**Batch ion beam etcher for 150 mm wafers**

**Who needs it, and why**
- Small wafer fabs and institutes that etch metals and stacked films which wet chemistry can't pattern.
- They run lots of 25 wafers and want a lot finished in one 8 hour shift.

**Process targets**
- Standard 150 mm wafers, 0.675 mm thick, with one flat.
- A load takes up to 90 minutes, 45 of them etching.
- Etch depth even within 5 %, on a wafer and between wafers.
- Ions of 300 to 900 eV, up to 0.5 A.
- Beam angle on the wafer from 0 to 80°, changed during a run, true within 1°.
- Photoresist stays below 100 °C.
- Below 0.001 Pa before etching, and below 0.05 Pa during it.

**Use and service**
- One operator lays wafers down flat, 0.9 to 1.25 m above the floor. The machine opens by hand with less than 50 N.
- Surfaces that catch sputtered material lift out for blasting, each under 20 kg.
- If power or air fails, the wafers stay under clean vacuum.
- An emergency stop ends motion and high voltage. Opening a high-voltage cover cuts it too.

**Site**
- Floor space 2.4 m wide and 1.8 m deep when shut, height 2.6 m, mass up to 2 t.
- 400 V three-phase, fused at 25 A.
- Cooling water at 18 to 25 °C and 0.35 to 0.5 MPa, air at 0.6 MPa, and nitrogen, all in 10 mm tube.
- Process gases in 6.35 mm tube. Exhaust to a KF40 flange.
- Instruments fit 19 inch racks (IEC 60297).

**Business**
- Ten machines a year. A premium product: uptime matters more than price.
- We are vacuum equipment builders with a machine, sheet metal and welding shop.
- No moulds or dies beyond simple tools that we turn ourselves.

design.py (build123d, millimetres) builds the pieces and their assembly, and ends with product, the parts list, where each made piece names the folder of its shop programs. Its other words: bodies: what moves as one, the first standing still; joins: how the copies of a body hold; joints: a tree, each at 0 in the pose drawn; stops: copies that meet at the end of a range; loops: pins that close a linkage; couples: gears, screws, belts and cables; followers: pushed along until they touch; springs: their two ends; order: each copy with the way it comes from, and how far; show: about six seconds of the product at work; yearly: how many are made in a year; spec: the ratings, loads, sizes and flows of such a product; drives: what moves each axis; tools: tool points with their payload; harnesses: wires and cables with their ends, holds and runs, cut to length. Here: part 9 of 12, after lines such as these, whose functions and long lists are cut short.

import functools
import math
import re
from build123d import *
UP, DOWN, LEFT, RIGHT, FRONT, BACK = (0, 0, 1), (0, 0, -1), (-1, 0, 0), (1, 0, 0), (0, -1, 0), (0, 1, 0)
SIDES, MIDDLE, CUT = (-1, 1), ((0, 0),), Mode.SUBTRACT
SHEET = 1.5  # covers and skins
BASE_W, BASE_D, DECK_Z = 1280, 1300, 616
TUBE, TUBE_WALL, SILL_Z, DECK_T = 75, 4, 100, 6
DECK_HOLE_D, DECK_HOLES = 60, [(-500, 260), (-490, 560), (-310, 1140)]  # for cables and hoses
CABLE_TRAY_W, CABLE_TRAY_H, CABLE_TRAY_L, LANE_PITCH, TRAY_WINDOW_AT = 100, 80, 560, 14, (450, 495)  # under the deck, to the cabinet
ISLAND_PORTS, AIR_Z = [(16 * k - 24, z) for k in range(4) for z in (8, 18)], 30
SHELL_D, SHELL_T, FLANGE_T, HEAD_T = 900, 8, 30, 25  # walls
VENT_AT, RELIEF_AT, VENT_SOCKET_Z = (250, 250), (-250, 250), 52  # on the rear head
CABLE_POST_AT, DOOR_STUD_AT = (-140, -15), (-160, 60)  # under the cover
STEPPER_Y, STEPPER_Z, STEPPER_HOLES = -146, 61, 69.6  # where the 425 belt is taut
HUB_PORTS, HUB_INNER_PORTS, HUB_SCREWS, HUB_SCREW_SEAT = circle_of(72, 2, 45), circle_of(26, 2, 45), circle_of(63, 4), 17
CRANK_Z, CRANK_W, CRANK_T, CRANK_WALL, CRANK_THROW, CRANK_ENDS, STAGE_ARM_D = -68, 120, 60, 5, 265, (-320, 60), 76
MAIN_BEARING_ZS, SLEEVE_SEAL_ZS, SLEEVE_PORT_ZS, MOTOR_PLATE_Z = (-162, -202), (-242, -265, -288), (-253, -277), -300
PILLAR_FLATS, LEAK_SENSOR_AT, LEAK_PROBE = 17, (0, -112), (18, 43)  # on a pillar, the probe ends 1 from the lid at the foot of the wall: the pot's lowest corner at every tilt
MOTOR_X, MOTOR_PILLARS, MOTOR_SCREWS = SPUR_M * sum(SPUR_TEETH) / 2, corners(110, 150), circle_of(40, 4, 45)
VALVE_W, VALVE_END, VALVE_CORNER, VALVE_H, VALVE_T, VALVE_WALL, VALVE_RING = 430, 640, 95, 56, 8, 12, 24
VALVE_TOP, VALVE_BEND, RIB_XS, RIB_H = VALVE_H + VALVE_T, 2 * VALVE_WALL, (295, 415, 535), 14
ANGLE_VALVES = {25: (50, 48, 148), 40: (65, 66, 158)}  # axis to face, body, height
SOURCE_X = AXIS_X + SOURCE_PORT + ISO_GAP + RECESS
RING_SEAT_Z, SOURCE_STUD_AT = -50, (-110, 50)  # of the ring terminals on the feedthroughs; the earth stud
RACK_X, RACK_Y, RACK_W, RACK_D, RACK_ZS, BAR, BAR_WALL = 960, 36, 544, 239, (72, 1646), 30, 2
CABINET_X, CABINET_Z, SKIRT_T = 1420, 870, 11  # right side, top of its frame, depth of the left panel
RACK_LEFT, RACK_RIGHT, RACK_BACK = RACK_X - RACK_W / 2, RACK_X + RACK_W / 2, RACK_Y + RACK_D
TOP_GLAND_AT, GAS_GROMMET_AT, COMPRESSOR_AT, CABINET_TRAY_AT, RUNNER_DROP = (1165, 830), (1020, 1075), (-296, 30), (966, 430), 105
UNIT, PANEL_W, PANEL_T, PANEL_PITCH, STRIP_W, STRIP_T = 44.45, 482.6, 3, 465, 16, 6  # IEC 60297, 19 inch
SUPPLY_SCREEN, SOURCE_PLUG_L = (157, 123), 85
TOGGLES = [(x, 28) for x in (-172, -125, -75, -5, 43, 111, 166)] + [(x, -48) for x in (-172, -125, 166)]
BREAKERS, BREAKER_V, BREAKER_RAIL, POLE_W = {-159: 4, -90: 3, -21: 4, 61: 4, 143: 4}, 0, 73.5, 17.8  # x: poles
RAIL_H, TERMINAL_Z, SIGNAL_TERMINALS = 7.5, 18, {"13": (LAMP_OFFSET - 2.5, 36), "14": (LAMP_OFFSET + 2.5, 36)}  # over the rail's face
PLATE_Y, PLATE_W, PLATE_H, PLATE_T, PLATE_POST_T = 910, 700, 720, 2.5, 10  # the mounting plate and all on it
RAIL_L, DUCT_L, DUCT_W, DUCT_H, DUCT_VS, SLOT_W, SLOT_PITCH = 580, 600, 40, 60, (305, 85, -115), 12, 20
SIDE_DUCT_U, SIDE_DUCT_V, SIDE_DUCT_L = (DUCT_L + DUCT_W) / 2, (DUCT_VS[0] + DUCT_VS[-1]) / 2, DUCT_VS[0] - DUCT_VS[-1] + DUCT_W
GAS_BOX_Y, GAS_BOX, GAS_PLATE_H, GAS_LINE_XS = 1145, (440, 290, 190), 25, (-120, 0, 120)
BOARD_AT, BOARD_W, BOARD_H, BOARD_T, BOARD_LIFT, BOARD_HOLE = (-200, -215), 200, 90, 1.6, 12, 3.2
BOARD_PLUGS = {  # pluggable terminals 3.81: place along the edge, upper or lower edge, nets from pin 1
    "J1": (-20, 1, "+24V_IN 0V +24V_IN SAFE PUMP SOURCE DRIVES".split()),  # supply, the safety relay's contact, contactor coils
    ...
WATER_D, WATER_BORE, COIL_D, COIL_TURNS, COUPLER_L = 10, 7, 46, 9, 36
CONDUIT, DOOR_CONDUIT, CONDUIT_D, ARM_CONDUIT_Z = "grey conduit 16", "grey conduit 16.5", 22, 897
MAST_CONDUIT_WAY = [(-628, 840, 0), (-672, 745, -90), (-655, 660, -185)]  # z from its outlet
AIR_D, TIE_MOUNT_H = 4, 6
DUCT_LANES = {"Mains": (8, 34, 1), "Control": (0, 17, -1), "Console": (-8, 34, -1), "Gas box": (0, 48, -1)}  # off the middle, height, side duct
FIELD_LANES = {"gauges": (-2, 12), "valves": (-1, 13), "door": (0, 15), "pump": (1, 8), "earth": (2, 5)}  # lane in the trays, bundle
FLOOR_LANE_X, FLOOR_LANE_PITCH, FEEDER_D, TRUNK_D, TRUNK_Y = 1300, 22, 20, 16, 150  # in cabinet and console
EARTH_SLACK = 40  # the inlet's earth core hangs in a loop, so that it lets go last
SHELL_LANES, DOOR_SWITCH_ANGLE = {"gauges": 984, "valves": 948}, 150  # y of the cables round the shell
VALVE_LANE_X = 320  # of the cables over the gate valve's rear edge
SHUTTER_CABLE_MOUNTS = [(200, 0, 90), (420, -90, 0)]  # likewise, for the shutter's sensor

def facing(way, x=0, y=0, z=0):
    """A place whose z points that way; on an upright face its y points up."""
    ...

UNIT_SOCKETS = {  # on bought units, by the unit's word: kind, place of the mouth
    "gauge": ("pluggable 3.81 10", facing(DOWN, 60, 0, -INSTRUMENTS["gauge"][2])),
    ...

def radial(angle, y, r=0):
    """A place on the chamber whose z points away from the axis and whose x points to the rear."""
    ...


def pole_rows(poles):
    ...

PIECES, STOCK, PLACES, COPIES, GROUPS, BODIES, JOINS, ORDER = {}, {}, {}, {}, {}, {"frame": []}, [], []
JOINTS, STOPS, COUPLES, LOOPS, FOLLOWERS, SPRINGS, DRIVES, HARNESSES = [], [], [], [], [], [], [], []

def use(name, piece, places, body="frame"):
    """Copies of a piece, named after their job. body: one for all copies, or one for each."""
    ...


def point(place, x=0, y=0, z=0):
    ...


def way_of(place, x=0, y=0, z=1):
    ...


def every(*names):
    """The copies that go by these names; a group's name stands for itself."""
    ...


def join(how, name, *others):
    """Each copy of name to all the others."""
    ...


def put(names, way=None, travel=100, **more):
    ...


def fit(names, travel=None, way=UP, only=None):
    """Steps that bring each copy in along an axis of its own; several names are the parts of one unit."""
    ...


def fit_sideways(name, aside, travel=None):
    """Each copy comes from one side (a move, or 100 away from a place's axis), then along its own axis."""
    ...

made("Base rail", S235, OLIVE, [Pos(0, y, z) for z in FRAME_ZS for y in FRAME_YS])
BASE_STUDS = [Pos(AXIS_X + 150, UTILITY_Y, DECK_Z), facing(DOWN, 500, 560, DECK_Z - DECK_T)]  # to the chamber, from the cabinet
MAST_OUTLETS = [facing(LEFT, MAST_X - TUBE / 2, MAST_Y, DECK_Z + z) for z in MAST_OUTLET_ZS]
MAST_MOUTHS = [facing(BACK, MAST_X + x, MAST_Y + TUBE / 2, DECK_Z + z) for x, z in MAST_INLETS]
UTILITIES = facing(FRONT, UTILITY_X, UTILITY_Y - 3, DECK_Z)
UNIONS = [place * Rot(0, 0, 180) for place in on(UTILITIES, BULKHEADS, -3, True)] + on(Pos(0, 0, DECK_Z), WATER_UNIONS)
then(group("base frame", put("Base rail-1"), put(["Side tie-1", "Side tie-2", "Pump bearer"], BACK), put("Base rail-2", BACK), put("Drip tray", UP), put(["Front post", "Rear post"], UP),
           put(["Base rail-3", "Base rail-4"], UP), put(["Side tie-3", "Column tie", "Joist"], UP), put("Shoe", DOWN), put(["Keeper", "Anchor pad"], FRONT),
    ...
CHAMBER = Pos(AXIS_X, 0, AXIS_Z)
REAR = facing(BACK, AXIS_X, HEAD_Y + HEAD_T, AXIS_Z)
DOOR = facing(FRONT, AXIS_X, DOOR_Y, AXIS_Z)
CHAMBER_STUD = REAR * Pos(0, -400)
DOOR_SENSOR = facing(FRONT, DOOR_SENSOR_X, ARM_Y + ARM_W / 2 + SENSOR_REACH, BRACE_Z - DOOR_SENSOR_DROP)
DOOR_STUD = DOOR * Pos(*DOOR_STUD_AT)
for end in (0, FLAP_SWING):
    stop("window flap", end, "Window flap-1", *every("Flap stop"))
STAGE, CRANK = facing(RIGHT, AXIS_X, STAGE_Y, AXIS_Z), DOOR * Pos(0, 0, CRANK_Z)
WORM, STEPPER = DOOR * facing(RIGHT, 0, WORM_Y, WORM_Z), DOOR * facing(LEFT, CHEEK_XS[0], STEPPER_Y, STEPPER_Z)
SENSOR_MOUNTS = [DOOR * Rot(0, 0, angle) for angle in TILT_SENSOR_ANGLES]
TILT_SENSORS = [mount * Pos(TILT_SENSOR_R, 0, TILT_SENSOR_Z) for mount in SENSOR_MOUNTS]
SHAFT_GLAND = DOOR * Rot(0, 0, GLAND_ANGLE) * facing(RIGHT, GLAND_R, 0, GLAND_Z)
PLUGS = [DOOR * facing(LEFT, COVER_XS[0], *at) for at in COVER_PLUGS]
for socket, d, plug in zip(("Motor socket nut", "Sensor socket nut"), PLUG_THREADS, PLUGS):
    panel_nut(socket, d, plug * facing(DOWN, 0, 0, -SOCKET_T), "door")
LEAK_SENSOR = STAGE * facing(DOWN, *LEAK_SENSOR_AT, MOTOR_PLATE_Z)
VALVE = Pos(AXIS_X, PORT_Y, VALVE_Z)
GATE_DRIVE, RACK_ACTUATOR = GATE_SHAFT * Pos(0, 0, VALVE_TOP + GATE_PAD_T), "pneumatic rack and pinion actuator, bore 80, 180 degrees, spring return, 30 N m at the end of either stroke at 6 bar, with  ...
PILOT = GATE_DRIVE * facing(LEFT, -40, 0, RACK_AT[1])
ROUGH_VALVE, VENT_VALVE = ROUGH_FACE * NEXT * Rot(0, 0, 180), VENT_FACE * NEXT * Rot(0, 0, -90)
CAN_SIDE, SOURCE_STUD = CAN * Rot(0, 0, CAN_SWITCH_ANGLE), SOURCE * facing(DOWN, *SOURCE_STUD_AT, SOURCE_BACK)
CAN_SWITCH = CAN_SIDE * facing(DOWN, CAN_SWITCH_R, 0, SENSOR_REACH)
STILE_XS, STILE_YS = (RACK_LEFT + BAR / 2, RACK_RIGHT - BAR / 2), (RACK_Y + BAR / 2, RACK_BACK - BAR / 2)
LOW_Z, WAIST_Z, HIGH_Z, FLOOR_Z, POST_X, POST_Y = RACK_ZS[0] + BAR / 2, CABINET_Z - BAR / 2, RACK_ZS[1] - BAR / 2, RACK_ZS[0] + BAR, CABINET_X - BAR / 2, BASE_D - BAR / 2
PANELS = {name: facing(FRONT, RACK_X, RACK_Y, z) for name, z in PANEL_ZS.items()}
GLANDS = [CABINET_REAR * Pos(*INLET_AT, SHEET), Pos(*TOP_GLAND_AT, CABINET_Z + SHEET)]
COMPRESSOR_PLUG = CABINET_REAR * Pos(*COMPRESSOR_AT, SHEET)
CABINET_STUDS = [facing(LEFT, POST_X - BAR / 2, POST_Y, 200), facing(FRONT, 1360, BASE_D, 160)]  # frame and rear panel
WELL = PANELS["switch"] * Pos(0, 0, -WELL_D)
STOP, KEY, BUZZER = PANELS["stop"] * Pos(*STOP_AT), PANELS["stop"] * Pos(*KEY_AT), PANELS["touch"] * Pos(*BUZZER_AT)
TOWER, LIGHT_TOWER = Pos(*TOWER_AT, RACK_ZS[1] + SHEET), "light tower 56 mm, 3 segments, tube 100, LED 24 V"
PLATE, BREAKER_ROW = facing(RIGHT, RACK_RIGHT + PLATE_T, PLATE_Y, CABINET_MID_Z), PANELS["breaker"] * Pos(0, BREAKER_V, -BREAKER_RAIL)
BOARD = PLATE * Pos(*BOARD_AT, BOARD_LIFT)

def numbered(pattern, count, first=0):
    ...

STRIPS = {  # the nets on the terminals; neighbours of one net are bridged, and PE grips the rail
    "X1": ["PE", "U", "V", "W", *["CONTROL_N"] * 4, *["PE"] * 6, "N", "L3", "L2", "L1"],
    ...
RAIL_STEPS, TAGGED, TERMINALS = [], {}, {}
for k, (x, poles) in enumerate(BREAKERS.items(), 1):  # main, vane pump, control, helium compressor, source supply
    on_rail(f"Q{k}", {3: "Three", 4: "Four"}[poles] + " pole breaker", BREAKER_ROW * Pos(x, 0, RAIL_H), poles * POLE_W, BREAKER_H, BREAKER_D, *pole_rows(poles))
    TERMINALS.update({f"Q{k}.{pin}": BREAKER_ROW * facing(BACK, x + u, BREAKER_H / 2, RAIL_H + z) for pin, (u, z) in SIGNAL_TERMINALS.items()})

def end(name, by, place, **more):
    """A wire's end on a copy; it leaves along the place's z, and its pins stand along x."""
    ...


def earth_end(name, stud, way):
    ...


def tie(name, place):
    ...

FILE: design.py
def mounted(name, k, bundle):
    """A tie on a tie mount, round a bundle of that diameter."""
    return tie(f"{name}-{k}", PLACES[name][k - 1] * facing(BACK, 0, 0, TIE_MOUNT_H + bundle / 2))


def tied_along(name, way, stations, side, gap):
    """Ties on a hose, at these fractions of its way, round a line that runs so far off its middle on that side."""
    planes = [Plane(way @ t, (way % t).cross(Vector(side)), way % t) for t in stations]
    return [tie(name, Location(plane) * Pos(0, -gap)) for plane in planes]


def socket(name, k, place):
    """A hose's end in a push-in socket of that copy."""
    return end(f"{name}-{k}", "fitting", PLACES[name][k - 1] * place)


def ready_made(kind, d, *ways, **more):
    """Hoses, and cables that are sold with both their plugs on."""
    return [{"kind": kind, "d": d, "from": a, "to": b, **more} for a, b in ways]


def led(place, *points):
    return [point(place, *p) for p in points]


def harness(name, ends, runs, after=None, holds=(), **more):
    """It is laid after that copy, or after the last step so far; a hold may stand in a run in place of its name."""
    holds = dict(holds)
    for via in (run["via"] if isinstance(run, dict) else run for run in runs):
        for k, hold in enumerate(via):
            if isinstance(hold, dict):
                via[k] = next((known for known in holds if holds[known] == hold), f"{'tie' if 'tie' in hold else 'gland' if 'by' in hold else 'fork'} {len(holds) + 1}")
                holds[via[k]] = hold
    HARNESSES.append({"name": name, "after": (every(after) if after else ORDER[-1]["put"])[-1], "ends": ends, "holds": holds, "runs": runs, **more})


for k, (job, (u, v), port) in enumerate(zip(("supply", "return"), HUB_INNER_PORTS, SLEEVE_PORT_ZS)):  # down the tilt shaft, along crank and arm
    harness(f"Stage water {job}", {"hub": socket("Hub fitting", k + 3, Pos(0, 0, 6)), "sleeve": socket("Sleeve fitting", k + 1, Pos(0, 0, 6))},
            [["hub", 855, *led(DOOR, (u, v, 100), (u, v, CRANK_Z + 45), (u - 13, v, CRANK_Z + 13), (u - 45, v, CRANK_Z), (port + 45, v, CRANK_Z), (port + 13, v, CRANK_Z - 13), (port, v, CRANK_Z - 45), (port, 0, -280)), "sleeve"]],
            after="@water sleeve", cables=ready_made("PU water hose", WATER_D, ("hub", "sleeve")))
UNION_FLOOR, LONG_TRAY, REAR_HOLE = facing(DOWN, 0, 0, -8), PLACES["Cable tray"][2], Pos(*DECK_HOLES[2], DECK_Z)
WATER_STARTS = ((socket("Water valve", 1, UNION_FLOOR), [355, *led(UTILITIES, (-110, 60, 85), (-60, 58, 100))]),
                (socket("Flow switch", 1, facing(BACK, 0, 39, 20)), [580, *led(UTILITIES, (-90, 300, 60), (-85, 250, 105), (-30, 110, 110))]))
for k, (job, s, (rear, way_down)) in enumerate(zip(("supply", "return"), SIDES, WATER_STARTS)):  # from the rear panel, under the deck, to the coiled hoses
    harness(f"Base water {job}", {"rear": rear, "deck": socket("Deck union", k + 1, UNION_FLOOR)},
            [["rear", *way_down, *led(REAR_HOLE, (8 * s, 0, 0), (10 + 8 * s, -40, -62)), "tray in", 490, "tray out", 390 - 20 * k, *led(UNIONS[k + 4], (200, 30, -68), (60, 0, -68)), "deck"]],
            holds={name: tie("Cable tray-3", LONG_TRAY * facing(RIGHT, x, 14 * s, SHEET + WATER_D / 2)) for name, x in (("tray in", -240), ("tray out", 240))},
            after="Utility screw", cables=ready_made("PU water hose", WATER_D, ("rear", "deck")))
harness("Water outlet", {"switch": socket("Flow switch", 1, facing(FRONT, 0, -39, 20)), "rear": socket("Bulkhead union", 1, UNION_FLOOR)},
        [["switch", 290, *led(UTILITIES, (-85, 88, 65), (-127, 78, 112), (-170, 62, 68)), "rear"]], after="Device screw", cables=ready_made("PU water hose", WATER_D, ("switch", "rear")))
harness("Air inlet", {"rear": socket("Air union", 1, UNION_FLOOR), "regulator": socket("Air regulator", 1, facing(RIGHT, 6, 0, AIR_Z))},
        [["rear", 285, *led(UTILITIES, (190, 90, 72), (215, 165, 55)), "regulator"]], after="Device screw", cables=ready_made("PU air tube", WATER_D, ("rear", "regulator")))
harness("Air feed", {"regulator": socket("Air regulator", 1, facing(LEFT, -6, 0, AIR_Z)), "island": socket("Valve island", 1, facing(RIGHT, 39, 0, AIR_Z))},
        [["regulator", 80, "island"]], after="Device screw", cables=ready_made("PU air tube", WATER_D, ("regulator", "island")))
harness("Nitrogen", {"rear": socket("Nitrogen union", 1, UNION_FLOOR), "vent": socket("Vent adapter", 1, Pos(0, 0, VENT_SOCKET_Z))},
        [["rear", 440, *led(UTILITIES, (75, 120, 75), (80, 260, 78)), "head", 230, "vent"]], holds={"head": mounted("Tie mount", 5, WATER_D)}, after="KF25 clamp", cables=ready_made("PU air tube", WATER_D, ("rear", "vent")))

SOCKETS = [plug * facing(DOWN, 0, 0, -14) for plug in PLUGS]
harness("Door drives",
        {"socket": end("Motor plug", "solder", SOCKETS[0], pitch=3.2), "tilt": end("Tilt motor case", "lead", STEPPER * facing(BACK, 0, 43, -100)),
         "rotation": end("Rotation motor case", "solder", STAGE * facing(BACK, MOTOR_X, 20, MOTOR_PLATE_Z + 140), pitch=6, fitted_in_place=True),
         "leak": end("Leak sensor", "solder", LEAK_SENSOR * facing(RIGHT, LEAK_PROBE[0] / 2, 0, 6), pitch=4, fitted_in_place=True), "earth": earth_end("Door stud", DOOR_STUD, FRONT)},
        [["socket", 75, "branch"], {"via": ["branch", *led(DOOR, (-90, -85, 110), (-60, STEPPER_Y, STEPPER_Z + 60), (-15, STEPPER_Y, STEPPER_Z + 60)), "tilt"], "cover": "braid", "dressed": True}, ["branch", 155, *led(DOOR, (-125, 0, 50)), "earth"],
         {"via": ["branch", 60, "post", 200, *led(DOOR, (-125, 20, 205), (-85, 65, 208)), "gland", 1015,
                  *led(DOOR, (-12, 12, 180), (-12, 12, CRANK_Z + 35), (-45, 0, CRANK_Z + 14), (45 - CRANK_THROW, 0, CRANK_Z - 14), (-CRANK_THROW, 20, -130)),
                  *led(STAGE, (-115, 20, -CRANK_THROW), (-82, 77, -255), (-50, 100, -245), (30, 100, -235)), "pillar"], "cover": "braid"},
         ["pillar", 100, "rotation"], ["pillar", 290, *led(STAGE, (95, 60, -165), (116, 0, -165), (95, -60, -175)), "low pillar", 100, "leak"]],
        after="Door earth nut", holds={"branch": {"at": point(SOCKETS[0], 0, 0, 70), "along": way_of(SOCKETS[0])}, "post": tie("Cable post", DOOR * Pos(CABLE_POST_AT[0], CABLE_POST_AT[1] + PILLAR_FLATS / 2 + 2.5, 150)),
               "gland": {"by": "Shaft gland-1", "at": point(SHAFT_GLAND, 0, 0, 10), "along": way_of(SHAFT_GLAND)},
               "low pillar": tie("Motor pillar-3", STAGE * Pos(MOTOR_PILLARS[2][0], MOTOR_PILLARS[2][1] - PILLAR_FLATS / 2 - 1.5, -240)),
               "pillar": tie("Motor pillar-4", STAGE * Pos(MOTOR_PILLARS[3][0], MOTOR_PILLARS[3][1] + PILLAR_FLATS / 2 + 2.5, -195))},
        wires=[*([phase, f"socket.{pin}", f"tilt.{pin}", f"AWG18 {colour}", 6] for pin, (phase, colour) in enumerate((("A+", "black"), ("A-", "green"), ("B+", "red"), ("B-", "blue")), 1)),
               ["M+", "socket.5", "rotation.1", "AWG18 PTFE flex brown", 6], ["M-", "socket.6", "rotation.2", "AWG18 PTFE flex white", 6], ["PE", "socket.7", "earth.1", "1.5 mm2 green-yellow"],
               ["+24V_PLC", "socket.8", "leak.1", "AWG22 PTFE flex red", 0.01], ["LEAK", "socket.9", "leak.2", "AWG22 PTFE flex grey", 0.01]])

SENSOR_CORES = (("+24V", "1", "brown", 0.02), ("0V", "3", "blue", 0.02))
harness("Tilt sensors",
        {"socket": end("Sensor plug", "solder", SOCKETS[1], pitch=2.2), **{f"sensor {k}": end(f"Tilt sensor-{k}", "lead", sensor * facing(DOWN, 0, 0, -26)) for k, sensor in enumerate(TILT_SENSORS, 1)}},
        [["socket", 165, *led(DOOR, (-130, 30, 105)), "bracket"], ["bracket", 135, *led(SENSOR_MOUNTS[1], (118, 10, 42), (110, 23, 40), (98, 14, 52)), "sensor 2"], ["bracket", 220, *led(DOOR, (-50, 105, 30), (0, 100, 28), (50, 80, 40)), "sensor 1"]],
        after="Door earth nut", holds={"bracket": tie("Tilt sensor bracket-2", SENSOR_MOUNTS[1] * Pos(114, 0, 60))},
        cables=[{"kind": "3x0.14 sensor cable", "d": 3.5, "from": "socket", "to": f"sensor {k + 1}",
                 "cores": [[net, str(3 * k + n), pin, colour, amps] for n, (net, pin, colour, amps) in enumerate((*SENSOR_CORES, (signal, "2", "black", 0.01)), 1)]}
                for k, signal in enumerate(("TILT_0", "TILT_90"))])

harness("Chamber bond", {"base": earth_end("Earth stud-1", BASE_STUDS[0], LEFT), "chamber": earth_end("Chamber stud", CHAMBER_STUD, LEFT)},
        [["base", 200, "chamber"]], after="Chamber earth nut", wires=[["PE", "base.1", "chamber.1", "10 mm2 green-yellow"]])

# ---- Wiring of cabinet, console and machine
COLOURS, MAINS_COLOURS = ("brown", "white", "blue", "black", "grey", "pink", "violet", "red", "orange"), ("brown", "black", "grey", "blue", "green-yellow")
CORE_COLOURS = "white brown green yellow grey pink blue red black violet grey-pink red-blue".split()  # DIN 47100
LEVEL, FLOOR = Rot(0, 0, 90), Pos(0, 0, FLOOR_Z + SHEET)
CONSOLE_SIDES = ("Console left skin", "Console right skin", "Rear stile-1", "Rear stile-2")
MOUNTED_EARLY = {  # hosts that get their tie mounts while they are still open: in which group
    "Deck": "open base", "Drip tray": "open base", "Mounting plate": "switchgear", "Switch well": "switch panel", "Breaker panel": "breaker panel",
    **dict.fromkeys(("Breaker bridge", "Console floor", "Cabinet floor", *CONSOLE_SIDES), "open console"),
}
SPARE = {}  # the terminals that are still free, by strip or plug and net
for tag, nets in STRIPS.items():
    for k, net in enumerate(nets, 1):
        SPARE.setdefault((tag, net), []).extend(f"{tag}.{k}{side}" for side in ("ab" if tag == "X4" else "a"))
for tag, (u, s, nets) in BOARD_PLUGS.items():
    for k, net in enumerate(nets, 1):
        SPARE.setdefault((tag, net), []).append(f"{tag}.{k}")
        TERMINALS[f"{tag}.{k}"] = BOARD * facing((0, s, 0), u, s * BOARD_H / 2, BOARD_T + 4)


def terminal(name, net):
    return name if "." in name else SPARE[name, net].pop(0)


def wiring(size, amps, *lines):
    """Wires from lines of a net and its terminals in turn; a bare tag takes its next free terminal on that net."""
    wires = []
    for net, first, *others in map(str.split, lines):
        stops = [terminal(first, net.split(">")[0]), *(terminal(name, net.split(">")[-1]) for name in others)]
        wires += [[net, a, b, size, amps] for a, b in zip(stops, stops[1:])]
    return wires


def multicore(kind, amps, *lines):
    """Such lines between two units, as the cores of one cable."""
    return kind, [core for line, colour in zip(lines, CORE_COLOURS) for core in wiring(colour, amps, line)]


def sheathed(kind, cores):
    (start, finish), = {(a.split(".")[0], b.split(".")[0]) for _, a, b, _, _ in cores}
    return {"kind": f"grey {len(cores)}x{kind} cable", "from": start, "to": finish, "cores": [[net, a.split(".")[1], b.split(".")[1], colour, amps] for net, a, b, colour, amps in cores]}


def phases(line):
    """A line for each phase: {0} is its number, {1} and {2} the top and foot terminals of its pole."""
    return [line.format(k, 2 * k - 1, 2 * k) for k in (1, 2, 3)]


def cable(kind, start, finish, amps, nets, **more):
    """nets: from pin 1 of its start, "-" for an empty pin; each goes to a free terminal of the finish, or to the same pin."""
    cores = [[net, str(k), terminal(finish, net).split(".")[1] if (finish, net) in SPARE else str(k), "green-yellow" if net == "PE" else COLOURS[k - 1], amps[k - 1] if isinstance(amps, tuple) else amps * (net != "PE")]
             for k, net in enumerate(nets.split(), 1) if net != "-"]
    return {"kind": kind, "from": start, "to": finish, "cores": cores, **more}


def ferrules(tag, pins, side=""):
    """One end for these terminals of a device on a rail; side: "b" for the foot of a strip."""
    places = [TERMINALS[f"{tag}.{pin}{side}"] for pin in pins]
    middle = sum((place.position for place in places), Vector()) / len(places)
    return end(TAGGED[tag], "ferrule", Pos(middle - places[0].position) * places[0], pins={str(pin): point(place) for pin, place in zip(pins, places)})


def plugged(name, socket_name, k=1, **more):
    kind, place = UNIT_SOCKETS[socket_name]
    return end(f"{name}-{k}", kind, PLACES[name][k - 1] * place, **more)


def on_board(*tags, **more):
    return {tag: {"board": "Interlock board-1", "ref": tag, **more} for tag in tags}


def ahead(wire_end, reach):
    return [round(at + reach * out, 3) for at, out in zip(wire_end["at"], wire_end["out"])]


def stepped(start, **moves):
    """Points that follow from a start, as x, y or z is changed in turn."""
    points = [list(start["at"] if isinstance(start, dict) else start)]
    for axis, to in moves.items():
        points.append([to if name == axis else at for name, at in zip("xyz", points[-1])])
    return points[1:]


def mount(host, place, bundle, body="frame", path=None):
    """Sticks a tie mount on the host, and gives its tie round a bundle that runs along the place's y."""
    name = f"Wiring mount {len(STOCK['Tie mount'])}"
    use(name, "Tie mount", place, body)
    join("glue", name, host)
    way_in = put(name, path=path) if path else fit_sideways(name, (0, -300, 0), 80) if host in CONSOLE_SIDES else fit(name, 5)
    GROUPS.get(MOUNTED_EARLY.get(host), ORDER).extend(way_in)
    return mounted(name, 1, bundle)


def through(name, k=1):
    place = PLACES[name][k - 1]
    return {"by": every(f"{name}-{k}")[0], "at": point(place), "along": way_of(place)}


def cut(via, *lengths):
    """A free run with these lengths from each end or hold to the next."""
    lengths = iter(lengths)
    return [item for stop in via[:-1] for item in ([stop, next(lengths, 0)] if isinstance(stop, (str, dict)) else [list(stop)])] + [via[-1]]


def dressed(*ways, conduit=(), **words):
    """The runs of a tree that is bent by hand along ways of ends, points and ties; it forks where a point of one way lies on another."""
    spot = lambda stop: stop if isinstance(stop, str) else tuple(round(v, 2) for v in (stop["at"] if isinstance(stop, dict) else stop))
    holds = {spot(stop): stop for way in ways for stop in way if isinstance(stop, dict)}
    (conduit, *ways), links = (list(map(spot, way)) for way in (conduit, *ways)), {}
    points = {p for way in ways for p in way if not isinstance(p, str)}
    for a, b in (leg for way in ways for leg in zip(way, way[1:])):
        passed = [p for p in points - {a, b} if {a, b} <= points and math.dist(a, p) + math.dist(p, b) < math.dist(a, b) + 1e-4]
        chain = [a, *sorted(passed, key=lambda p: math.dist(a, p)), b]
        for p, q in zip(chain, chain[1:]):
            links.setdefault(p, {})[q] = links.setdefault(q, {})[p] = "to lay"
    while idle := next((p for p in links if p in points and len(links[p]) == 1), None):
        del links[links.pop(idle).popitem()[0]][idle]
    knots, runs = [p for p in links if len(links[p]) != 2 or p not in points or p in conduit[:1] + conduit[-1:]], []
    for p in points.intersection(knots):
        along = (Vector(next(q for q in links[p] if q in points)) - Vector(p)).normalized()
        holds.setdefault(p, {"at": list(p), "along": [round(v, 6) for v in along]})
    for via in ([p, q] for p in knots for q in links[p] if links[p][q] == "to lay"):
        while via[-1] not in knots:
            via.append(next(p for p in links[via[-1]] if p != via[-2]))
        links[via[-1]][via[-2]] = "laid"
        runs.append({"via": [holds.get(p, list(p) if p in points else p) for p in via], "dressed": True, **({"cover": CONDUIT} if set(via) <= set(conduit) else words)})
    return runs


def in_duct(name, u, row):
    offset, high, _ = DUCT_LANES[name]
    return point(PLATE, u, DUCT_VS[row] + offset, high)


def ducted(name, ends, ways, wires, multicores=(), cables=()):
    """A harness that goes on in the mounting plate's ducts; one slot feeds the terminals before it, or the whole row where a cable's cores fan out."""
    ends, fans, (_, high, side), rows = dict(ends), {}, DUCT_LANES[name], range(len(DUCT_VS))
    cores = [core for _, some in multicores for core in some]
    cabled = {stop.split(".")[0] for core in cores for stop in core[1:3]}
    ways = [[in_duct(name, side * SIDE_DUCT_U, row) for row in rows], *([in_duct(name, side * u, row) for u in (SIDE_DUCT_U, -DUCT_L / 2)] for row in rows), *ways]
    for wire, k in ((wire, k) for wire in wires + cores for k in (1, 2) if wire[k].split(".")[0] not in ends):
        (tag, pin), (u, v, z) = wire[k].split("."), point(PLATE.inverse() * TERMINALS[wire[k]])
        fans.setdefault((tag, v, z, tag not in cabled and round(u / SLOT_PITCH)), []).append((u, pin, wire, k))
    for (tag, v, z, _), fan in fans.items():
        row, slot = min(rows, key=lambda n: abs(DUCT_VS[n] - v)), round((min(fan)[0] + max(fan)[0]) / (2 * SLOT_PITCH))
        stop = tag if tag in BOARD_PLUGS else f"{tag} slot {row + 1}/{slot + DUCT_L // (2 * SLOT_PITCH)}"
        wall = DUCT_VS[row] + math.copysign(DUCT_W / 2 + 4, v - DUCT_VS[row])
        ways.append([stop, point(PLATE, slot * SLOT_PITCH, wall, (z + high) / 2), in_duct(name, slot * SLOT_PITCH, row)])
        before_slot = {"at": point(PLATE, slot * SLOT_PITCH, v, z)} if tag in cabled else {}
        ends.update(on_board(tag) if tag in BOARD_PLUGS else {stop: ferrules(tag, [pin for _, pin, _, _ in fan]) | before_slot})
        for _, pin, wire, k in fan:
            wire[k] = f"{stop}.{pin}"
    harness(name, ends, dressed(*ways), wires=wires, cables=[*cables, *(sheathed(*multi) for multi in multicores)])


# Mains: from the inlet to X1 and the main breaker, whose foot feeds the four others through twin ferrules
INLET_NETS, INLET_AMPS, INLET_FORK = "L1 L2 L3 N PE", (17, 17, 17, 2, 0), point(GLANDS[0], 0, 0, -110)
INLET_ENDS = {"live": ferrules("X1", range(15, 19), "b"), "earth": ferrules("X1", [14], "b")}
harness("Mains inlet", {"mains": {"by": "open", "at": point(GLANDS[0], 0, 0, 45), "out": list(FRONT)}, "jacket": {"by": "strip", "at": point(GLANDS[0], 0, 0, -30), "along": list(FRONT)}, **INLET_ENDS},
        [["mains", 45, through("Cabinet gland"), 30, "jacket"],
         *dressed(["jacket", INLET_FORK, *stepped(INLET_ENDS["live"], z=INLET_FORK[2]), "live"],
                  [INLET_FORK, *stepped(INLET_FORK, x=INLET_ENDS["earth"]["at"][0], z=INLET_FORK[2] - EARTH_SLACK, y=INLET_ENDS["earth"]["at"][1]), "earth"], cover="sleeve")],
        cables=[cable("5x6 rubber cable", "mains", "jacket", INLET_AMPS, INLET_NETS, d=18)],
        wires=[[net, f"jacket.{k}", f"{'earth' if net == 'PE' else 'live'}.{19 - k}", f"6 mm2 {colour}", amps] for k, (net, colour, amps) in enumerate(zip(INLET_NETS.split(), MAINS_COLOURS, INLET_AMPS), 1)])
BREAKER_TOPS, BREAKER_FEET = ({f"Q{k}": ferrules(f"Q{k}", pole_rows(poles)[row]) for k, poles in enumerate(BREAKERS.values(), 1)} for row in (0, 1))
harness("Breaker links", BREAKER_FEET, dressed([ahead(foot, 40) for foot in BREAKER_FEET.values()], *([tag, ahead(foot, 40)] for tag, foot in BREAKER_FEET.items())), after="Breaker rail screw",
        wires=wiring("6 mm2 black", 17, *phases("BUS_L{0} Q1.{2} Q2.{2} Q3.{2} Q4.{2} Q5.{2}")) + wiring("6 mm2 blue", 2, "BUS_N Q1.8 Q3.8 Q4.8 Q5.8"))

FEEDER_XS, FEEDER_Y, PLATE_BACK = (1170, 1372), 310, PLATE * Pos(0, 0, -PLATE_T) * Rot(180, 0, 0)
BRIDGE_TIES = [mount("Breaker bridge", BREAKER_ROW * facing(DOWN, x, 0, -3) * LEVEL, FEEDER_D) for x in (-55, 100)]
FLOOR_TIES = [mount("Console floor", FLOOR * Pos(FEEDER_XS[0], 200), FEEDER_D), *(mount("Cabinet floor", FLOOR * Pos(FEEDER_XS[1], y), FEEDER_D) for y in (380, 760, 1140))]
MAINS_ENDS = {**BREAKER_TOPS, "supply": plugged("Source supply", "source"), "fan": end("Cabinet fan", "lead", PLACES["Cabinet fan"][0] * facing(LEFT, -60, 40, -65)),
              "compressor": end("Compressor plug", "solder", COMPRESSOR_PLUG * facing(DOWN, 0, 0, -14), pitch=5)}
SUPPLY_TIE, MAINS_RISER = mount("Mounting plate", PLATE_BACK * Pos(-160, -20), 8), in_duct("Mains", SIDE_DUCT_U, 2)
ducted("Mains", MAINS_ENDS,
       [[*stepped(BRIDGE_TIES[0], x=RACK_LEFT), *BRIDGE_TIES, *stepped(BRIDGE_TIES[1], x=FEEDER_XS[0], z=FLOOR_TIES[0]["at"][2]), FLOOR_TIES[0], *stepped(FLOOR_TIES[0], y=FEEDER_Y, x=FEEDER_XS[1]),
         *FLOOR_TIES[1:], *stepped(FLOOR_TIES[-1], y=MAINS_RISER[1], x=MAINS_RISER[0]), MAINS_RISER],
        *([tag, ahead(top, 35), *stepped(ahead(top, 35), y=BRIDGE_TIES[0]["at"][1], z=BRIDGE_TIES[0]["at"][2])] for tag, top in BREAKER_TOPS.items()),
        ["supply", *stepped(MAINS_ENDS["supply"], y=SUPPLY_TIE["at"][1], x=SUPPLY_TIE["at"][0]), SUPPLY_TIE, *stepped(SUPPLY_TIE, z=FLOOR_TIES[0]["at"][2], x=FEEDER_XS[0]),
         mount("Cabinet floor", FLOOR * Pos(FEEDER_XS[0], 700), 8), *stepped(FLOOR_TIES[0], y=FEEDER_Y)],
        ["compressor", *stepped(MAINS_ENDS["compressor"], y=MAINS_RISER[1], z=FLOOR_TIES[0]["at"][2])],
        ["fan", *stepped(in_duct("Mains", PLATE_W / 2 + 18, 2), x=1195, z=MAINS_ENDS["fan"]["at"][2], y=MAINS_ENDS["fan"]["at"][1])[::-1], in_duct("Mains", PLATE_W / 2 + 18, 2), MAINS_RISER]],
       [*wiring("6 mm2 black", 17, *phases("L{0} X1 Q1.{1}")), *wiring("6 mm2 blue", 2, "N X1 Q1.7"),
        *wiring("1.5 mm2 black", 4.8, *phases("PUMP_L{0} Q2.{1} K3.{1}"), "U K3.2 X1", "V K3.4 X1", "W K3.6 X1"),
        *wiring("1.5 mm2 black", 2, "CONTROL_L1 Q3.1 G1.L", "CONTROL_L2 Q3.3 G2.L", "CONTROL_L3 Q3.5 fan.1"),
        *wiring("1.5 mm2 blue", 2, *(f"CONTROL_N X1 {user}" for user in ("Q3.7", "G1.N", "G2.N", "fan.2")), "SOURCE_N Q5.7 supply.4"),
        *wiring("2.5 mm2 black", 7.5, *phases("HELIUM_L{0} Q4.{1} compressor.{0}")), *wiring("2.5 mm2 blue", 1, "HELIUM_N Q4.7 compressor.4"),
        *wiring("1.5 mm2 black", 4, *phases("SOURCE_L{0} Q5.{1} K2.{1}"), *phases("SUPPLY_L{0} K2.{2} supply.{0}")),
        *wiring("2.5 mm2 green-yellow", 0, *(f"PE X1 {user}" for user in ("G1.PE", "G2.PE", "fan.3", "compressor.5", "supply.5")))])
BOND_ENDS = {"X1": ferrules("X1", (12, 13), "b"), "frame": earth_end("Cabinet stud-1", CABINET_STUDS[0], FRONT), "panel": earth_end("Cabinet stud-2", CABINET_STUDS[1], LEFT)}
BOND_FORK = stepped(BOND_ENDS["X1"], x=FLOOR_LANE_X, z=CABINET_STUDS[1].position.Z)[-1]
harness("Cabinet bonds", BOND_ENDS, dressed(["X1", ahead(BOND_ENDS["X1"], 35), BOND_FORK, *stepped(BOND_ENDS["frame"], y=BOND_FORK[1]), "frame"],
                                            ["panel", ahead(BOND_ENDS["panel"], 45), *stepped(ahead(BOND_ENDS["panel"], 45), y=1160), BOND_FORK]),
        wires=wiring("6 mm2 green-yellow", 0, "PE X1.12 frame.1", "PE X1.13 panel.1"))

# Control: 24 V through the fuses X2; the safety relay feeds the outputs of A2, which work through the interlock board
MODULES = numbered("A{}", 5, 1)
ducted("Control", {}, [],
       [*wiring("2.5 mm2 blue", 8, "+24V_RAW G1.+1 X2.2a", "+24V_RAW G1.+2 X2.5a", "0V G1.-1 X3", "0V G1.-2 X3"),
        *wiring("1.5 mm2 blue", 6, "+48V G2.+1 K1.1", "+48V_ON K1.2 U1.V+", "0V G2.-1 U1.V-", "0V G2.-2 X3", "+24V_MOTOR X2.6b K1.5", "+24V_ON K1.6 U2.V+", "0V X3 U2.V-", "0V X3 X4"),
        *wiring("1 mm2 blue", 2, "+24V_PLC X2.1b X4", "+24V_RACK X2.2b X4", "+24V_GAS X2.3b X4", "+24V_STOP X2.4b K4.A1", "+24V_IN X2.5b J1", "+24V_IN J1 K4.13", "SAFE K4.14 X4", "SAFE X4 A2.3L+", "SAFE X4 J1", "0V X3 J1"),
        *wiring("1 mm2 violet", 6, *(f"{net} U1.{net} X3" for net in STRIPS["X3"][:4]), "M+ U2.M+ X3", "M- U2.M- X3"),
        *wiring("2.5 mm2 green-yellow", 0, "PE X3 X1", "0V>PE X3 X1"),
        *wiring("0.5 mm2 blue", 0.25, *(f"+24V_PLC X4 {tag}.L+" for tag in MODULES), *(f"0V X4 {tag}.M" for tag in MODULES), *(f"0V X4 {tag}.3M" for tag in MODULES[:3]),
                *(f"+24V_PLC X4 {user}" for user in ("A1.3L+", "A3.3L+", "U1.AL+")), *(f"0V X4 {user}" for user in ("K1.A2", "K2.A2", "K3.A2", "K4.A2")),
                "DRIVES J1 X3", "DRIVES X3 K1.A1", "SOURCE J1 K2.A1", "PUMP J1 K3.A1"),
        *wiring("0.5 mm2 blue", 0.02, "RESET A1.Q3 K1.21", "RESET_1 K1.22 K2.22", "RESET_2 K2.21 K3.21", "RESET_3 K3.22 K4.S34",
                "TILT_OK U1.AL- A1.I0", "ROTATE A1.Q2 U2.RUN", "ROTATING U2.OK A1.I1", "+24V_PLC X4 X3", "LEAK X3 A1.I2",
                "+24V_PLC X4 X3", "SHUTTER_IS_OPEN X3 A1.I3", "SHUTTER_IS_SHUT X3 A1.I4"),
        *wiring("0.5 mm2 white", 0.01, "AGND>0V X4 X4", *(f"AGND X4 {user}" for user in ("A4.IM", "A4.QM", "A5.QM")))],
       [multicore("0.14 screened", 0.02, "STEP A1.Q0 U1.STEP", "DIR A1.Q1 U1.DIR", "0V A1.4M U1.COM"), multicore("0.14 screened", 0.01, "SPEED A5.Q1 U2.SET", "AGND A5.QM2 U2.AGND"),
        multicore("0.14", 0.02, *(f"{net} J2 A2.I{k}" for k, net in enumerate(BOARD_PLUGS["J2"][2]))),
        multicore("0.14", 0.25, *(f"{net} A2.Q{k} J3" for k, net in enumerate(BOARD_PLUGS["J3"][2])))])

# Console: one trunk down the right skin, and a branch behind each panel
TOGGLE_TAGS, LAMP_TAGS = numbered("toggle{}", len(TOGGLES), 1), numbered("lamp{}", len(PLACES["Pilot lamp"]), 1)
CONSOLE_ENDS = {
    "tower": end("Tower body", "lead", TOWER * facing(DOWN, 0, 0, -14), pitch=2), "buzzer": end("Buzzer", "solder", BUZZER * facing(DOWN, 0, 0, -36), pitch=6),
    "readout": plugged("Gauge readout", "gauge"), "touch": plugged("Touch panel", "touch"), "monitor": plugged("Temperature monitor", "monitor"),
    "interlock": plugged("Source supply", "source interlock"),
    "touch link": plugged("Touch panel", "touch link"), "source link": plugged("Source supply", "source link"), **{f"port {k}": plugged("Controller", f"controller {k}") for k in (1, 2)},
    **{name: end(f"Contact block-{k}", "ferrule", PLACES["Contact block"][k - 1] * Pos(0, 0, 44), pitch=7) for k, name in enumerate(("stop", "key"), 1)},
    **{tag: end(f"Toggle switch-{k}", "solder", PLACES["Toggle switch"][k - 1] * facing(DOWN, 0, 0, -13) * LEVEL, pitch=4.7) for k, tag in enumerate(TOGGLE_TAGS, 1)},
    **{tag: end(f"Pilot lamp-{k}", "solder", PLACES["Pilot lamp"][k - 1] * facing(DOWN, 0, 0, -18), pitch=4) for k, tag in enumerate(LAMP_TAGS, 1)},
    **{tag: ferrules(tag, SIGNAL_TERMINALS) for tag in BREAKER_TOPS},
}
TRUNK = [mount("Console right skin", facing(LEFT, RACK_RIGHT, TRUNK_Y, z), TRUNK_D) for z in (1420, 1060, 720, 420)]
WELL_TIES = [mount("Switch well", WELL * facing(DOWN, x, 7, -2) * LEVEL, 9) for x in (-40, 138)]
LAMP_TIE = mount("Breaker panel", PANELS["breaker"] * facing(DOWN, 185, 95, -PANEL_T) * LEVEL, 4)
STILE_TIE = mount("Rear stile-2", facing(LEFT, RACK_RIGHT - BAR, STILE_YS[1], in_duct("Console", 0, 2)[2]) * LEVEL, TRUNK_D)
TRUNK_X, LINK_FORK = TRUNK[0]["at"][0], stepped(STILE_TIE, y=PLATE_Y - PLATE_W / 2 - 18)[0]
LINK_WAY = stepped(LINK_FORK, z=CONSOLE_ENDS["port 2"]["at"][2], x=FEEDER_XS[1], y=CONSOLE_ENDS["port 2"]["at"][1])
ducted("Console", CONSOLE_ENDS,
       [["tower", ahead(CONSOLE_ENDS["tower"], 27), *stepped(ahead(CONSOLE_ENDS["tower"], 27), y=TRUNK_Y, x=TRUNK_X), *TRUNK, *stepped(TRUNK[-1], z=STILE_TIE["at"][2]), *stepped(STILE_TIE, y=215), STILE_TIE,
         LINK_FORK, *stepped(LINK_FORK, x=in_duct("Console", 0, 2)[0]), in_duct("Console", -SIDE_DUCT_U, 2)],
        ["readout", ahead(CONSOLE_ENDS["readout"], 40), *stepped(ahead(CONSOLE_ENDS["readout"], 40), x=TRUNK_X, y=TRUNK_Y)],
        *([tag, *stepped(CONSOLE_ENDS[tag], y=TRUNK_Y, x=TRUNK_X)] for tag in ("touch link", "touch", "buzzer", "stop", "key")),
        [*stepped(WELL_TIES[0], x=RACK_LEFT), *WELL_TIES, *stepped(WELL_TIES[1], x=1160, y=TRUNK_Y), *stepped(WELL_TIES[1], y=TRUNK_Y, x=TRUNK_X)[1:]],
        *([tag, *stepped(CONSOLE_ENDS[tag], y=92, z=WELL_TIES[0]["at"][2]), *stepped(WELL_TIES[0], x=CONSOLE_ENDS[tag]["at"][0])] for tag in TOGGLE_TAGS + LAMP_TAGS[: len(TOGGLES)]),
        [*stepped(LAMP_TIE, x=RACK_LEFT), LAMP_TIE, *stepped(LAMP_TIE, x=1175, y=TRUNK_Y), *stepped(TRUNK[-1], z=STILE_TIE["at"][2])],
        *([lamp, *stepped(CONSOLE_ENDS[tag], z=CONSOLE_ENDS[lamp]["at"][2])] for tag, lamp in zip(BREAKER_TOPS, LAMP_TAGS[len(TOGGLES) :])),
        *([tag, ahead(CONSOLE_ENDS[tag], 12), *stepped(CONSOLE_ENDS[tag], z=LAMP_TIE["at"][2], y=LAMP_TIE["at"][1])] for tag in BREAKER_TOPS),
        ["monitor", *stepped(CONSOLE_ENDS["monitor"], y=300), *stepped(STILE_TIE, y=300)],
        ["interlock", *stepped(CONSOLE_ENDS["interlock"], y=LINK_FORK[1] + 20, x=LINK_FORK[0]), *stepped(CONSOLE_ENDS["source link"], y=LINK_FORK[1], x=LINK_FORK[0])[1:]],
        ["source link", *stepped(CONSOLE_ENDS["source link"], y=LINK_FORK[1], x=LINK_FORK[0]), LINK_FORK], [*LINK_WAY, "port 2"], ["port 1", *stepped(CONSOLE_ENDS["port 1"], x=FEEDER_XS[1])]],
       [*wiring("0.75 mm2 blue", 0.8, *(line for user in ("readout", "touch", "monitor") for line in (f"+24V_RACK X4 {user}.1", f"0V X3 {user}.2"))),
        *wiring("0.5 mm2 blue", 0.25, "SAFE X4 key.3", "DRIVES key.4 X3"),  # with the door open the stage moves only while the key is held at "jog"
        *wiring("0.5 mm2 blue", 0.02, "+24V_PLC X4 key.1", " ".join(["MANUAL key.2", *(f"{tag}.1" for tag in TOGGLE_TAGS), "A3.I10"]),
                *(f"HAND_{k + 1} {tag}.2 A3.I{k}" for k, tag in enumerate(TOGGLE_TAGS)), *(f"LAMP_{k + 1} A3.Q{k} {LAMP_TAGS[k]}.1" for k in range(len(TOGGLES))),
                " ".join(["+24V_PLC X4", *(f"{tag}.13" for tag in BREAKER_TOPS)]), *(f"{tag}_ON {tag}.14 {lamp}.1" for tag, lamp in zip(BREAKER_TOPS, LAMP_TAGS[len(TOGGLES) :])),
                " ".join(["0V X3", *(f"{tag}.2" for tag in LAMP_TAGS)]), "ALARM A3.Q13 buzzer.1", "0V X4 buzzer.2")],
       [multicore("0.14 screened", 0.01, *(f"PRESSURE_{k + 1} readout.{k + 7} A5.I{k}" for k in range(3)), "AGND readout.10 A5.IM"),
        multicore("0.14 screened", 0.01, "COLD monitor.3 A5.I3", "AGND monitor.4 A5.IM2"),
        multicore("0.5", 0.05, "STOP_1 K4.S11 stop.1", "STOP_2 K4.S12 stop.2", "STOP_3 K4.S21 stop.3", "STOP_4 K4.S22 stop.4"),
        multicore("0.5", 0.05, *(f"{net} J5 readout.{k}" for k, net in enumerate(BOARD_PLUGS["J5"][2], 3))),
        multicore("0.5", 0.02, "LOOP_1 X3 interlock.1", "LOOP_2 X3 interlock.2"),
        multicore("0.25", 0.05, "GREEN A3.Q10 tower.1", "AMBER A3.Q11 tower.2", "RED A3.Q12 tower.3", "0V A3.4M tower.4")],
       cables=ready_made("Cat6", 5.5, ("port 1", "touch link"), ("port 2", "source link")))

# Ion source: one cable from its supply, through both glands, to ring terminals in the can
SOURCE_NETS, SOURCE_AMPS = "CATHODE_1 CATHODE_2 NEUTRALIZER_1 NEUTRALIZER_2 BODY ANODE ACCELERATOR PE", (20, 20, 12, 12, 0.6, 6, 0.1, 0)
CAN_GLAND = PLACES["Cable gland"][0]
RINGS = [end(f"Power feedthrough-{k}", "ring M4", place * facing(way, 0, 0, RING_SEAT_Z), row=list(RIGHT))
         for k, (place, way) in enumerate(zip(PLACES["Power feedthrough"], (BACK, BACK, LEFT, RIGHT, BACK, LEFT, FRONT)), 1)]
SOURCE_ENDS = dict(zip(SOURCE_NETS.lower().split(), [*RINGS, earth_end("Source stud", SOURCE_STUD, BACK)]))
harness("Source cable", {"supply": end("Source plug", "mould", PLACES["Source plug"][0] * Pos(0, 0, SOURCE_PLUG_L)), "jacket": {"by": "strip", "at": point(CAN_GLAND, 0, 0, -20), "along": list(LEFT)}, **SOURCE_ENDS},
        [cut(["supply", (1120, 790, 700), through("Cabinet gland", 2), (1250, TOP_GLAND_AT[1], 1110), through("Cable gland"), "jacket"], 430, 460, 20),
         *dressed(*(["jacket", point(CAN_GLAND, 0, 0, -45), *stepped(ahead(ring_end, 58), x=SOURCE_X + 90), ahead(ring_end, 58), name] for name, ring_end in SOURCE_ENDS.items()))],
        after="Source earth nut", cables=[cable("8x4 screened silicone cable 3 kV", "supply", "jacket", SOURCE_AMPS, SOURCE_NETS, d=18)],
        wires=[[net, f"jacket.{k}", f"{net.lower()}.1", f"4 mm2 silicone 3 kV {colour}", amps] for k, (net, colour, amps) in enumerate(zip(SOURCE_NETS.split(), (*COLOURS[:7], "green-yellow"), SOURCE_AMPS), 1)])

# Gas box and can switch: down through both grommets and round the mounting plate's front edge
FLOW_TAGS, GAS_DROP = numbered("flow{}", len(GAS_LINE_XS), 1), Pos(*GAS_GROMMET_AT, CABINET_Z + SHEET)
GAS_ENDS = {**{tag: plugged("Flow controller", "gas", k) for k, tag in enumerate(FLOW_TAGS, 1)}, "valve": end("Gas valve", "lead", PLACES["Gas valve"][0] * Pos(0, 0, 62)),
            "can": end("Can switch", "lead", CAN_SWITCH * facing(DOWN, 0, 0, -26)), "jackets": {"by": "strip", "at": in_duct("Gas box", -PLATE_W / 2, 0), "along": list(BACK)}}
GAS_CORES = [core for k, output in enumerate(("A4.Q0", "A4.Q1", "A5.Q0")) for core in (("+24V_GAS", "X4"), ("0V", "X4"), (f"SET_{k + 1}", output), (f"FLOW_{k + 1}", f"A4.I{k}"), ("AGND", "X4"))]
GAS_CORES += [("+24V", "J4"), ("CAN", "J4"), ("0V", "J4"), ("LOOP_1", "X3"), ("LOOP_2", "X3")]
for k, (net, _) in enumerate(GAS_CORES, 1):
    SPARE.setdefault(("jackets", net), []).append(f"jackets.{k}")
GAS_TIES, CAN_TIE = [mount("Mounting plate", PLATE_BACK * Pos(u, -DUCT_VS[0]) * LEVEL, 14) for u in (90, -130)], mount("Cabinet top", GAS_DROP * Pos(0, -120), 5)
GAS_HEADER = stepped(point(GAS_DROP), z=GAS_ENDS["flow1"]["at"][2])[0]

ducted("Gas box", GAS_ENDS,
       [*([tag, *stepped(GAS_ENDS[tag], y=GAS_HEADER[1]), GAS_HEADER] for tag in FLOW_TAGS), ["valve", *stepped(GAS_ENDS["valve"], z=GAS_HEADER[2]), *stepped(GAS_ENDS["flow3"], y=GAS_HEADER[1])],
        [GAS_HEADER, *stepped(GAS_HEADER, z=GAS_TIES[0]["at"][2], x=GAS_TIES[0]["at"][0]), *GAS_TIES, *led(PLATE_BACK, (-165, -DUCT_VS[0], 13), (-230, -DUCT_VS[0], 36), (-400, -DUCT_VS[0], 36)), in_duct("Gas box", -400, 0), "jackets"],
        ["jackets", in_duct("Gas box", -SIDE_DUCT_U, 0)], ["can", *stepped(GAS_ENDS["can"], x=CAN_TIE["at"][0], z=CAN_TIE["at"][2]), CAN_TIE, *stepped(CAN_TIE, y=GAS_HEADER[1])]],
       wiring("0.25 mm2 grey", 0.2, *(f"{net} jackets.{k} {user}" for k, (net, user) in enumerate(GAS_CORES, 1))),
       [multicore("0.25", 0.17, "GAS valve.1 J4", "0V valve.2 J4")],
       cables=[*(cable("5x0.25 screened cable", tag, "jackets", 0.2, f"+24V_GAS 0V SET_{k} FLOW_{k} AGND") for k, tag in enumerate(FLOW_TAGS, 1)),
               cable("grey 5x0.25 sensor cable", "can", "jackets", 0.03, "+24V CAN 0V LOOP_1 LOOP_2")])

# From the machine: along the trays under the deck, through both membranes, and along the cabinet's tray and floor
def in_tray(k, x, lane, bundle):
    return tie(f"Cable tray-{k}", STOCK["Cable tray"][k - 1] * facing(RIGHT, x, LANE_PITCH * lane, SHEET + bundle / 2))


def to_cabinet(name, first=0):
    ties = [in_tray(k, x, *FIELD_LANES[name]) for k, x in ((1, -240), (1, 120), (2, -120), (2, 120))][first:]
    y, z = TRAY_WINDOW_AT[0] + LANE_PITCH * FIELD_LANES[name][0], TRAY_WINDOW_AT[1] - 6
    return [*ties, (BASE_W / 2 - 30, y, z), (RACK_LEFT + 42, y - LANE_PITCH, z)]


def to_plate(name, tag, *mount_ys):
    """On to the floor under that terminal."""
    (lane, bundle), y = FIELD_LANES[name], TERMINALS[tag].position.Y
    ties = [in_tray(4, x, lane, bundle) for x in (-120, 240)]
    mounts = [mount("Cabinet floor", FLOOR * Pos(FLOOR_LANE_X + FLOOR_LANE_PITCH * lane, at), bundle) for at in mount_ys]
    return [*ties, *stepped(ties[-1], x=FLOOR_LANE_X - FLOOR_LANE_PITCH), stepped(ties[-1], x=mounts[0]["at"][0], z=mounts[0]["at"][2] + 15)[-1], *mounts, *stepped(mounts[-1], y=y)]


def under(tag, reach=45):
    return point(TERMINALS[tag], 0, 0, reach)


def round_shell(name, angles, tied):
    y, bundle = SHELL_LANES[name], FIELD_LANES[name][1] - 3
    seats = {angle: CHAMBER * radial(angle, y, SHELL_D / 2) for angle in angles}
    return {angle: mount("Shell", seat, bundle) if angle in tied else point(seat, 0, 0, TIE_MOUNT_H + bundle / 2) for angle, seat in seats.items()}


def down_mast(k):
    """Its way in the mast, and that of its conduit from there to under the deck."""
    outlet, hole = MAST_OUTLETS[k].position.Z, Pos(*DECK_HOLES[1], DECK_Z) * Pos(12 - 24 * k, 0)
    inside = [point(MAST_MOUTHS[k], 0, 0, -TUBE_WALL), point(MAST_MOUTHS[k], 0, 0, -TUBE / 2), *stepped(point(MAST_MOUTHS[k], 0, 0, -TUBE / 2), z=outlet)]
    loop = [(x + 22 * k * (n > 0), y, outlet + z) for n, (x, y, z) in enumerate(MAST_CONDUIT_WAY)]
    return inside, [through("Grommet", k + 1), *loop, point(hole, 0, 0, 85 - 28 * k), point(hole, 0, 0, -20)]


GATE_COIL = end("Gate pilot valve", "lead", PILOT * facing(LEFT, -70, 0, 15))
REEDS = {name: end(f"Gate switch-{k}", "lead", PLACES["Gate switch"][k - 1] * place) for k, (name, place) in enumerate((("open switch", facing(DOWN, 16)), ("shut switch", Pos(16, 0, 28))), 1)}
VALVE_ENDS = {"open coil": GATE_COIL, **REEDS, **on_board("J6", "J7", fitted_in_place=True), "roughing": end("Roughing pilot", "lead", ROUGH_VALVE * facing(BACK, 46, 33, ANGLE_VALVES[40][2] - 22)),
              "door": end("Proximity switch", "lead", DOOR_SENSOR * facing(DOWN, 0, 0, -26)), "island": plugged("Valve island", "island"), "water": plugged("Flow switch", "water"),
              "cooling": end("Water valve", "screw", UNIONS[1] * facing(BACK, 0, 56, 20), pitch=4), "shutter": plugged("Shutter actuator body", "shutter"), "shutter strip": ferrules("X3", range(27, 31), "b")}
ROOF_TIE, VALVE_ARC = mount("Valve roof", VALVE * Pos(VALVE_LANE_X, 170, VALVE_TOP), 9), round_shell("valves", range(60, DOOR_SWITCH_ANGLE + 1, 10), (70, 110, 140))
WALL_TIE, UNDER_RACK_Z = mount("Valve wall", VALVE * facing(BACK, VALVE_LANE_X, VALVE_W / 2, VALVE_H / 2), 9), GATE_DRIVE.position.Z + 21
DOOR_SWITCH_TIES = [mount("Shell", CHAMBER * radial(DOOR_SWITCH_ANGLE, y, SHELL_D / 2) * LEVEL, 3.5) for y in (320, 640)]
GATE_FORK, REED_FORK, VALVE_TRAY, (VALVE_MAST, VALVE_CONDUIT) = ahead(GATE_COIL, 25), ahead(REEDS["shut switch"], 23), to_cabinet("valves"), down_mast(0)
VALVE_FLOOR, UTILITY_FORK, UTILITY_TIES = to_plate("valves", "J7.1", 500), point(UTILITIES, -58, 150, 30), [in_tray(3, x, 2, 8) for x in (-240, 0, 240)]
SHUTTER_TIES = [mount("Rear head", REAR * Pos(u, v) * Rot(0, 0, turn), 4.5) for u, v, turn in SHUTTER_CABLE_MOUNTS]
SHUTTER_FLOOR_TIE, SHUTTER_DROP = mount("Cabinet floor", FLOOR * Pos(VALVE_FLOOR[-1][0], 920), 4.5), ahead(VALVE_ENDS["shutter strip"], 45)
